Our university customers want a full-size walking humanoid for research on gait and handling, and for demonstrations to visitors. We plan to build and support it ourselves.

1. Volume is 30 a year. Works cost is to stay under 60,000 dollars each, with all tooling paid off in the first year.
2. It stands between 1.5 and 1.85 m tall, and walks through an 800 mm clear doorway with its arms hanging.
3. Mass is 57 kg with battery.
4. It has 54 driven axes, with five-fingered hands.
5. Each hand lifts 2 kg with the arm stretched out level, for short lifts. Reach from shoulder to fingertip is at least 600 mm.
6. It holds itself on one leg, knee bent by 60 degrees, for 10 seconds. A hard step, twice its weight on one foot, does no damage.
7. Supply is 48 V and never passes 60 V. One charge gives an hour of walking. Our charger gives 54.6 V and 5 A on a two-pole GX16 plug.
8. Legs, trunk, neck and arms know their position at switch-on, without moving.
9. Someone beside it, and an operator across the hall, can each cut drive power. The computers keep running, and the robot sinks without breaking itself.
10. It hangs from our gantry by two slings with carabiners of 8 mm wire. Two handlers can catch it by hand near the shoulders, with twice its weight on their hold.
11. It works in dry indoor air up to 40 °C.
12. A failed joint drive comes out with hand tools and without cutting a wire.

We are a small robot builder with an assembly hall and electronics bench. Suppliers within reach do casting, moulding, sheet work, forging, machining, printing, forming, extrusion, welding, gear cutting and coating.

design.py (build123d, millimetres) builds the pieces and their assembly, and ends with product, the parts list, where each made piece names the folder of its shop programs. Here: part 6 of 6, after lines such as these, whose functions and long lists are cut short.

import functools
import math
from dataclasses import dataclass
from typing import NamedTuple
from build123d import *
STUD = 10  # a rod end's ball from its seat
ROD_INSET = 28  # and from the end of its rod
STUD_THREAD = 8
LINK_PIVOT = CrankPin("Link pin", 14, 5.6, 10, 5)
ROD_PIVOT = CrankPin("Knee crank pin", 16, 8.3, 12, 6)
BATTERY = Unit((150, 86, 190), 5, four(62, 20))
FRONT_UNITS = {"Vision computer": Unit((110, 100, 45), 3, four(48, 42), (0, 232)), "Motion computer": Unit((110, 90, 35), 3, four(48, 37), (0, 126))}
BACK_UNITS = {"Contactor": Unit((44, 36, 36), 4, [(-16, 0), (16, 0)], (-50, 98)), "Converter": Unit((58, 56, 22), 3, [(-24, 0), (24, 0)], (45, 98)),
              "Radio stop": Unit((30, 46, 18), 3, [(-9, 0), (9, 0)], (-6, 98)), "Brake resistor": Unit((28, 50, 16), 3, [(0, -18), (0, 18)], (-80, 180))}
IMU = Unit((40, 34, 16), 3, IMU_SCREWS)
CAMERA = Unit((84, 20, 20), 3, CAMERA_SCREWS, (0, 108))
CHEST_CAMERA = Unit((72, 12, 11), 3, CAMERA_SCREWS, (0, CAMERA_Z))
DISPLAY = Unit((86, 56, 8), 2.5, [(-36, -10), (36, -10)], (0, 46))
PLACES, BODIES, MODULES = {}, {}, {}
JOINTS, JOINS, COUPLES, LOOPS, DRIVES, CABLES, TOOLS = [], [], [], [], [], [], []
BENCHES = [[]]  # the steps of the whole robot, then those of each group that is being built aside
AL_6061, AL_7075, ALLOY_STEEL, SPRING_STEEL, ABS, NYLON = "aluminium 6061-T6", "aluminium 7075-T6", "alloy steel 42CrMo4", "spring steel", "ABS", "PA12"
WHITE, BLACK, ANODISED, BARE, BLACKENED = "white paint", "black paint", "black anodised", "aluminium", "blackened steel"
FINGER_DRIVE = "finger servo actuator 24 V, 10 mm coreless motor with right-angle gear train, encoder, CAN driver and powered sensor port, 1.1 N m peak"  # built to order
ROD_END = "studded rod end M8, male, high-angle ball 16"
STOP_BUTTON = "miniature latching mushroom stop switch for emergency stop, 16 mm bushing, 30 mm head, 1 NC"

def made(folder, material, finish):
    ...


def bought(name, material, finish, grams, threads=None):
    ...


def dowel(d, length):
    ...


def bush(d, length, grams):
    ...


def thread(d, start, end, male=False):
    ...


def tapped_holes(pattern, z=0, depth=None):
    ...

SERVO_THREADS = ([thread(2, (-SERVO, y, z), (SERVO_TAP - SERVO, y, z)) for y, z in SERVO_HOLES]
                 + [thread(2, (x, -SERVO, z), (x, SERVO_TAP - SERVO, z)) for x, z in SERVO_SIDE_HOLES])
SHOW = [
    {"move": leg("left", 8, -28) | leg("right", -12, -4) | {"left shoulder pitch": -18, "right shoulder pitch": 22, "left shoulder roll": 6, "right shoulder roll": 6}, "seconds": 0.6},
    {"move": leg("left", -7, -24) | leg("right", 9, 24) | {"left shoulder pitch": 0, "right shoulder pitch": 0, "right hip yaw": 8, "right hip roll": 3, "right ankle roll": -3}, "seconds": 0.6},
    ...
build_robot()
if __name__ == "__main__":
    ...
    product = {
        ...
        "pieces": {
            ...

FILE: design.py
            "Head frame": made("head_frame", NYLON, "black plastic"),
            "Shoulder hood front": made("shoulder_hood_front", NYLON, BLACK),
            "Shoulder hood back": made("shoulder_hood_back", NYLON, BLACK),
            "Shoulder fork bracket": made("shoulder_fork_bracket", AL_7075, ANODISED),
            "Shoulder trim ring": made("shoulder_trim_ring", NYLON, BLACK),
            "Elbow fork bracket": made("elbow_fork_bracket", AL_7075, ANODISED),
            "Elbow trim ring": made("elbow_trim_ring", NYLON, BLACK),
            "Elbow barrel bracket": made("elbow_barrel_bracket", AL_7075, ANODISED),
            "Elbow cover A": made("elbow_cover_a", NYLON, WHITE),
            "Elbow cover B": made("elbow_cover_b", NYLON, WHITE),
            "Wrist fork bracket": made("wrist_fork_bracket", AL_7075, ANODISED),
            "Wrist trim ring": made("wrist_trim_ring", NYLON, BLACK),
            "Wrist barrel bracket": made("wrist_barrel_bracket", AL_7075, ANODISED),
            "Wrist cover A": made("wrist_cover_a", NYLON, WHITE),
            "Wrist cover B": made("wrist_cover_b", NYLON, WHITE),
            "Neck cover A": made("wrist_cover_a", NYLON, BLACK),
            "Neck cover B": made("wrist_cover_b", NYLON, BLACK),
            "Left upper arm cover A": made("left_upper_arm_cover_a", NYLON, WHITE),
            "Right upper arm cover A": made("right_upper_arm_cover_a", NYLON, WHITE),
            "Forearm cover A": made("forearm_cover_a", NYLON, WHITE),
            "Cuff cover A": made("cuff_cover_a", NYLON, WHITE),
            "Left upper arm cover B": made("left_upper_arm_cover_b", NYLON, WHITE),
            "Right upper arm cover B": made("right_upper_arm_cover_b", NYLON, WHITE),
            "Forearm cover B": made("forearm_cover_b", NYLON, WHITE),
            "Cuff cover B": made("cuff_cover_b", NYLON, WHITE),
            "Left hand back": made("left_hand_back", NYLON, WHITE),
            "Right hand back": made("right_hand_back", NYLON, WHITE),
            "Left palm cover": made("left_palm_cover", NYLON, BLACK),
            "Right palm cover": made("right_palm_cover", NYLON, BLACK),
            "Finger back": made("finger_back", NYLON, WHITE),
            "Fingertip": made("fingertip", NYLON, "black plastic"),
            "Fingernail": made("fingernail", NYLON, WHITE),
            "Thumb base cover": made("thumb_base_cover", NYLON, WHITE),
            "Thumb tip cover": made("thumb_tip_cover", NYLON, WHITE),
            "Finger drive case": bought(FINGER_DRIVE, "aluminium", ANODISED, 26, SERVO_THREADS),
            "Finger drive output": bought(FINGER_DRIVE, "steel", "bright steel", 4.2),
            "Touch pad": bought("tactile fingertip sensor 15 x 11, 5 V", "rubber NBR", "black rubber", 1),
            "Finger key": bought("parallel key DIN6885 B 5 x 5 x 20, steel C45", "steel C45", "bright steel", 3.9),
            "Knee pin": bought("hardened and ground pivot pin 12 f7 x 22", "hardened steel", "ground steel", 19.5),
            "Ankle pin": bought("hardened and ground pivot pin 10 f7 x 32", "hardened steel", "ground steel", 19.5),
            "Dowel 2x20": dowel(2, 20),
            "Dowel 3x20": dowel(3, 20),
            "Dowel 4x12": dowel(4, 12),
            "Dowel 4x22": dowel(4, 22),
            "Dowel 5x12": dowel(5, 12),
            "Dowel 5x26": dowel(5, 26),
            "Dowel 6x14": dowel(6, 14),
            "Link bush": bush(LINK_PIVOT.d, 5, 1.8),
            "Crank bush": bush(ROD_PIVOT.d, 8, 3.3),
            "Rod bush": bush(12, 8, 2.5),
            "Cross bush": bush(10, 15, 4),
            "Rod end eye": bought(ROD_END, "zinc steel", "blackened steel", 24, [thread(8, (ROD_INSET + 14, 0, 0), (16, 0, 0), True)]),
            "Rod end stud": bought(ROD_END, "bearing steel", "chrome", 18, [thread(8, (0, 0, -STUD), (0, 0, -STUD - STUD_THREAD), True)]),
            "Lock nut": {"bought": "ISO4035 M8"},
            "Short spacer": bought("spacer sleeve 4 x 2.2 x 3", "PA6", "white plastic", 0.1),
            "Long spacer": bought("spacer sleeve 6 x 3.2 x 5", "PA6", "white plastic", 0.1),
            "Battery": bought("lithium-ion battery pack 48 V 15 Ah, 80 A, 150 A for 5 s, with protection board, thermistor, on/off input, 80 A fuse, 5 A fused auxiliary outlet and one-way charge port", "PC-ABS V0", "dark blue plastic", 3900, tapped_holes(BATTERY)),
            "Vision computer": bought("embedded vision computer 12 V 40 W with heat sink", "aluminium", "aluminium", 650, tapped_holes(FRONT_UNITS["Vision computer"])),
            "Motion computer": bought("real-time motion controller computer 12 V 25 W, 8 CAN FD ports, with heat sink", "aluminium", "aluminium", 420, tapped_holes(FRONT_UNITS["Motion computer"])),
            "Contactor": bought("DC contactor 60 V 100 A, coil 12 V, with switched precharge", "PC-ABS V0", "black plastic", 150, tapped_holes(BACK_UNITS["Contactor"])),
            "Converter": bought("DC-DC converter 48 V to 12 V 10 A", "aluminium", "aluminium", 160, tapped_holes(BACK_UNITS["Converter"])),
            "Radio stop": bought("radio stop receiver 12 V, 1 NC contact", "PC-ABS V0", "black plastic", 35, tapped_holes(BACK_UNITS["Radio stop"])),
            "Brake resistor": bought("aluminium-housed braking resistor 3.3 ohm, 1 kJ pulse", "aluminium", "aluminium", 45, tapped_holes(BACK_UNITS["Brake resistor"])),
            "Inertial unit": bought("inertial measurement unit, 6 axes, 9 to 60 V, CAN", "aluminium", ANODISED, 45, tapped_holes(IMU)),
            "Display": bought("LCD display module 3.5 inch, 5 V", "PC-ABS V0", "black plastic", 60, tapped_holes(DISPLAY)),
            "Depth camera": bought("stereo depth camera with hub, USB 5 V on a micro-coax socket", "PC-ABS V0", "black plastic", 70, tapped_holes(CAMERA)),
            "Chest camera": bought("slim stereo depth camera module, USB 5 V", "PC-ABS V0", "black plastic", 20, tapped_holes(CHEST_CAMERA)),
            "Fan": bought("axial fan 50 x 50 x 10, 12 V 1.2 W, 18 m3/h", "PBT-GF30", "black plastic", 18),
            "Stop button": bought(STOP_BUTTON, "PA6", "red plastic", 20, [thread(16, (0, 0, 0), (0, 0, -11), True)]),
            "Power button": bought("vandal-proof on/off switch, M16 x 1 barrel, with 200 mm leads and keyed plug, 3 A", "stainless steel", "stainless steel", 14, [thread(16, (0, 0, 0), (0, 0, -15), True)]),
            "Charge socket": bought("two-pole charger inlet, M16 x 1 barrel, with 200 mm leads and keyed plug, 125 V 7 A", "zinc alloy", "nickel", 9, [thread(16, (0, 0, 11.5), (0, 0, 0), True)]),
            "Panel nut": bought("panel nut M16 x 1, thin", "brass", "nickel", 2, [thread(16, (0, 0, 0), (0, 0, 2.5))]),
            "Shoulder cable bush": made("shoulder_cable_bush", "PA6", "black plastic"),
            "Waist cable bush": made("waist_cable_bush", "PA6", "black plastic"),
            "Stop button nut": bought("panel nut M16 x 1", "PA6", "black plastic", 1, [thread(16, (0, 0, 0), (0, 0, 4))]),
            "Microphone": bought("electret microphone capsule 16 x 5", "aluminium", "black plastic", 2),
            "Eye bolt": bought("eye bolt M6 x 12, 75 kg, stainless A2", "stainless steel", "stainless steel", 20, [thread(6, (0, 0, 0), (0, 0, -12), True)]),
            **{piece: {"bought": piece.removeprefix("Screw ")} for piece in PLACES if piece.startswith("Screw ")},
        },
        "bodies": BODIES, "joins": JOINS, "joints": JOINTS, "loops": LOOPS, "couples": COUPLES, "drives": DRIVES, "tools": TOOLS,
        # 48 V drive rail: battery (80 A, 150 A for 5 s, 80 A fuse), contactor, power board, on 16 mm2 leads. Blade fuses there (80 V, breaking 1000 A)
        #   feed eight chains, each a cable with two power cores and a CAN pair that runs from driver to driver:
        #   hips, 30 A and 60 A for a step, 6 mm2, XT60: roll, yaw, pitch (leg drivers, 85 A a phase);
        #   knees, the same: inner ankle, outer ankle, knee. A knee takes 24 A at its rated point, and 60 A at peak torque and 8 rad/s;
        #   waist, 10 A, Pico-Lock with two contacts and two 0.5 mm2 cores a pole: roll, yaw (large drivers, 20 A a phase), inertial unit;
        #   arms, 10 A, the same plugs and cores: the seven joints in turn (small drivers, 12 A a phase), hand board; neck, 5 A: yaw, pitch (small drivers).
        #   Lifting its payload at full speed an arm takes 8 A; the motion computer holds it to 10, and to 13 for a second.
        #   Past the forearm twist (5 A at most), in the neck and to the inertial unit a pole has two cores of 0.34 mm2.
        #   All these cores are thin-wall ETFE, 150 C, 1.25 and 1.05 across, laced with the CAN pair: at the 11 A that a fuse holds they warm by 20 and 30 K.
        #   Walking takes about 10 A in all; the motion computer shares the battery's peak among the joints.
        # From 57 V a chopper on the power board, fed by the rail itself, puts braking energy into the brake resistor: 1 kW, with the contactor open too.
        # Each motor's leads go to the driver behind it, which carries both encoder chips: incremental for the rotor, absolute for the output.
        #   No joint has a brake: without power the robot sinks onto its knee buffers, and is hung by its lifting eyes or its rail.
        #   The leg drivers then live on what their motors generate, and slow the sinking.
        # A small driver's onward lead is soldered to it on the bench, before the module is mounted. Its far end has crimped contacts, which pass
        #   tube and bracket in a bundle and then click into the plug's housing; lifting their lances frees them, so a module comes out uncut.
        #   The waist's lead goes in with both plugs on, before the torso. All plugs are keyed; they aren't drawn
        # Cables wear PTFE tape in the tubes and slots, and are tied on each side of a joint; neither is drawn
        # The power button works the battery's on/off input, and the charge socket feeds its charge port, 54.6 V and 5 A.
        #   Both plug into the battery's top, behind the back frame's windows, with 120 mm of slack.
        # 24 V, 5 A on each hand board: six outlets (JST PH, 2 A), each behind a 1.75 A fuse, with leads of 0.14 mm2 to the finger drives and 0.09 on to the next.
        #   A hard grip takes 0.9 A a finger, and 1.4 A for the thumb.
        #   Each touch sensor hangs on the sensor port of its tip's drive, which gives it 5 V and reads it.
        # 12 V, 10 A: the battery's 5 A outlet, converter, power board; from there both computers, both fans and the stop circuit.
        # 5 V by USB from the vision computer: chest camera; head camera, and from its hub the display and both microphones.
        #   The head's lead is micro-coax, 2.4 across, with a 5 mm plug that passes the neck's tubes ahead of the bus cable.
        # Stop circuit: 12 V, stop button, radio stop, contactor coil. Either one drops the drive rail; the computers stay on, and the motion computer senses the coil.
        "cables": CABLES,
        "order": BENCHES[0],
        "show": SHOW,
        "balances": True,
        "spec": {"grams": 57000, "volts": 48},
    }
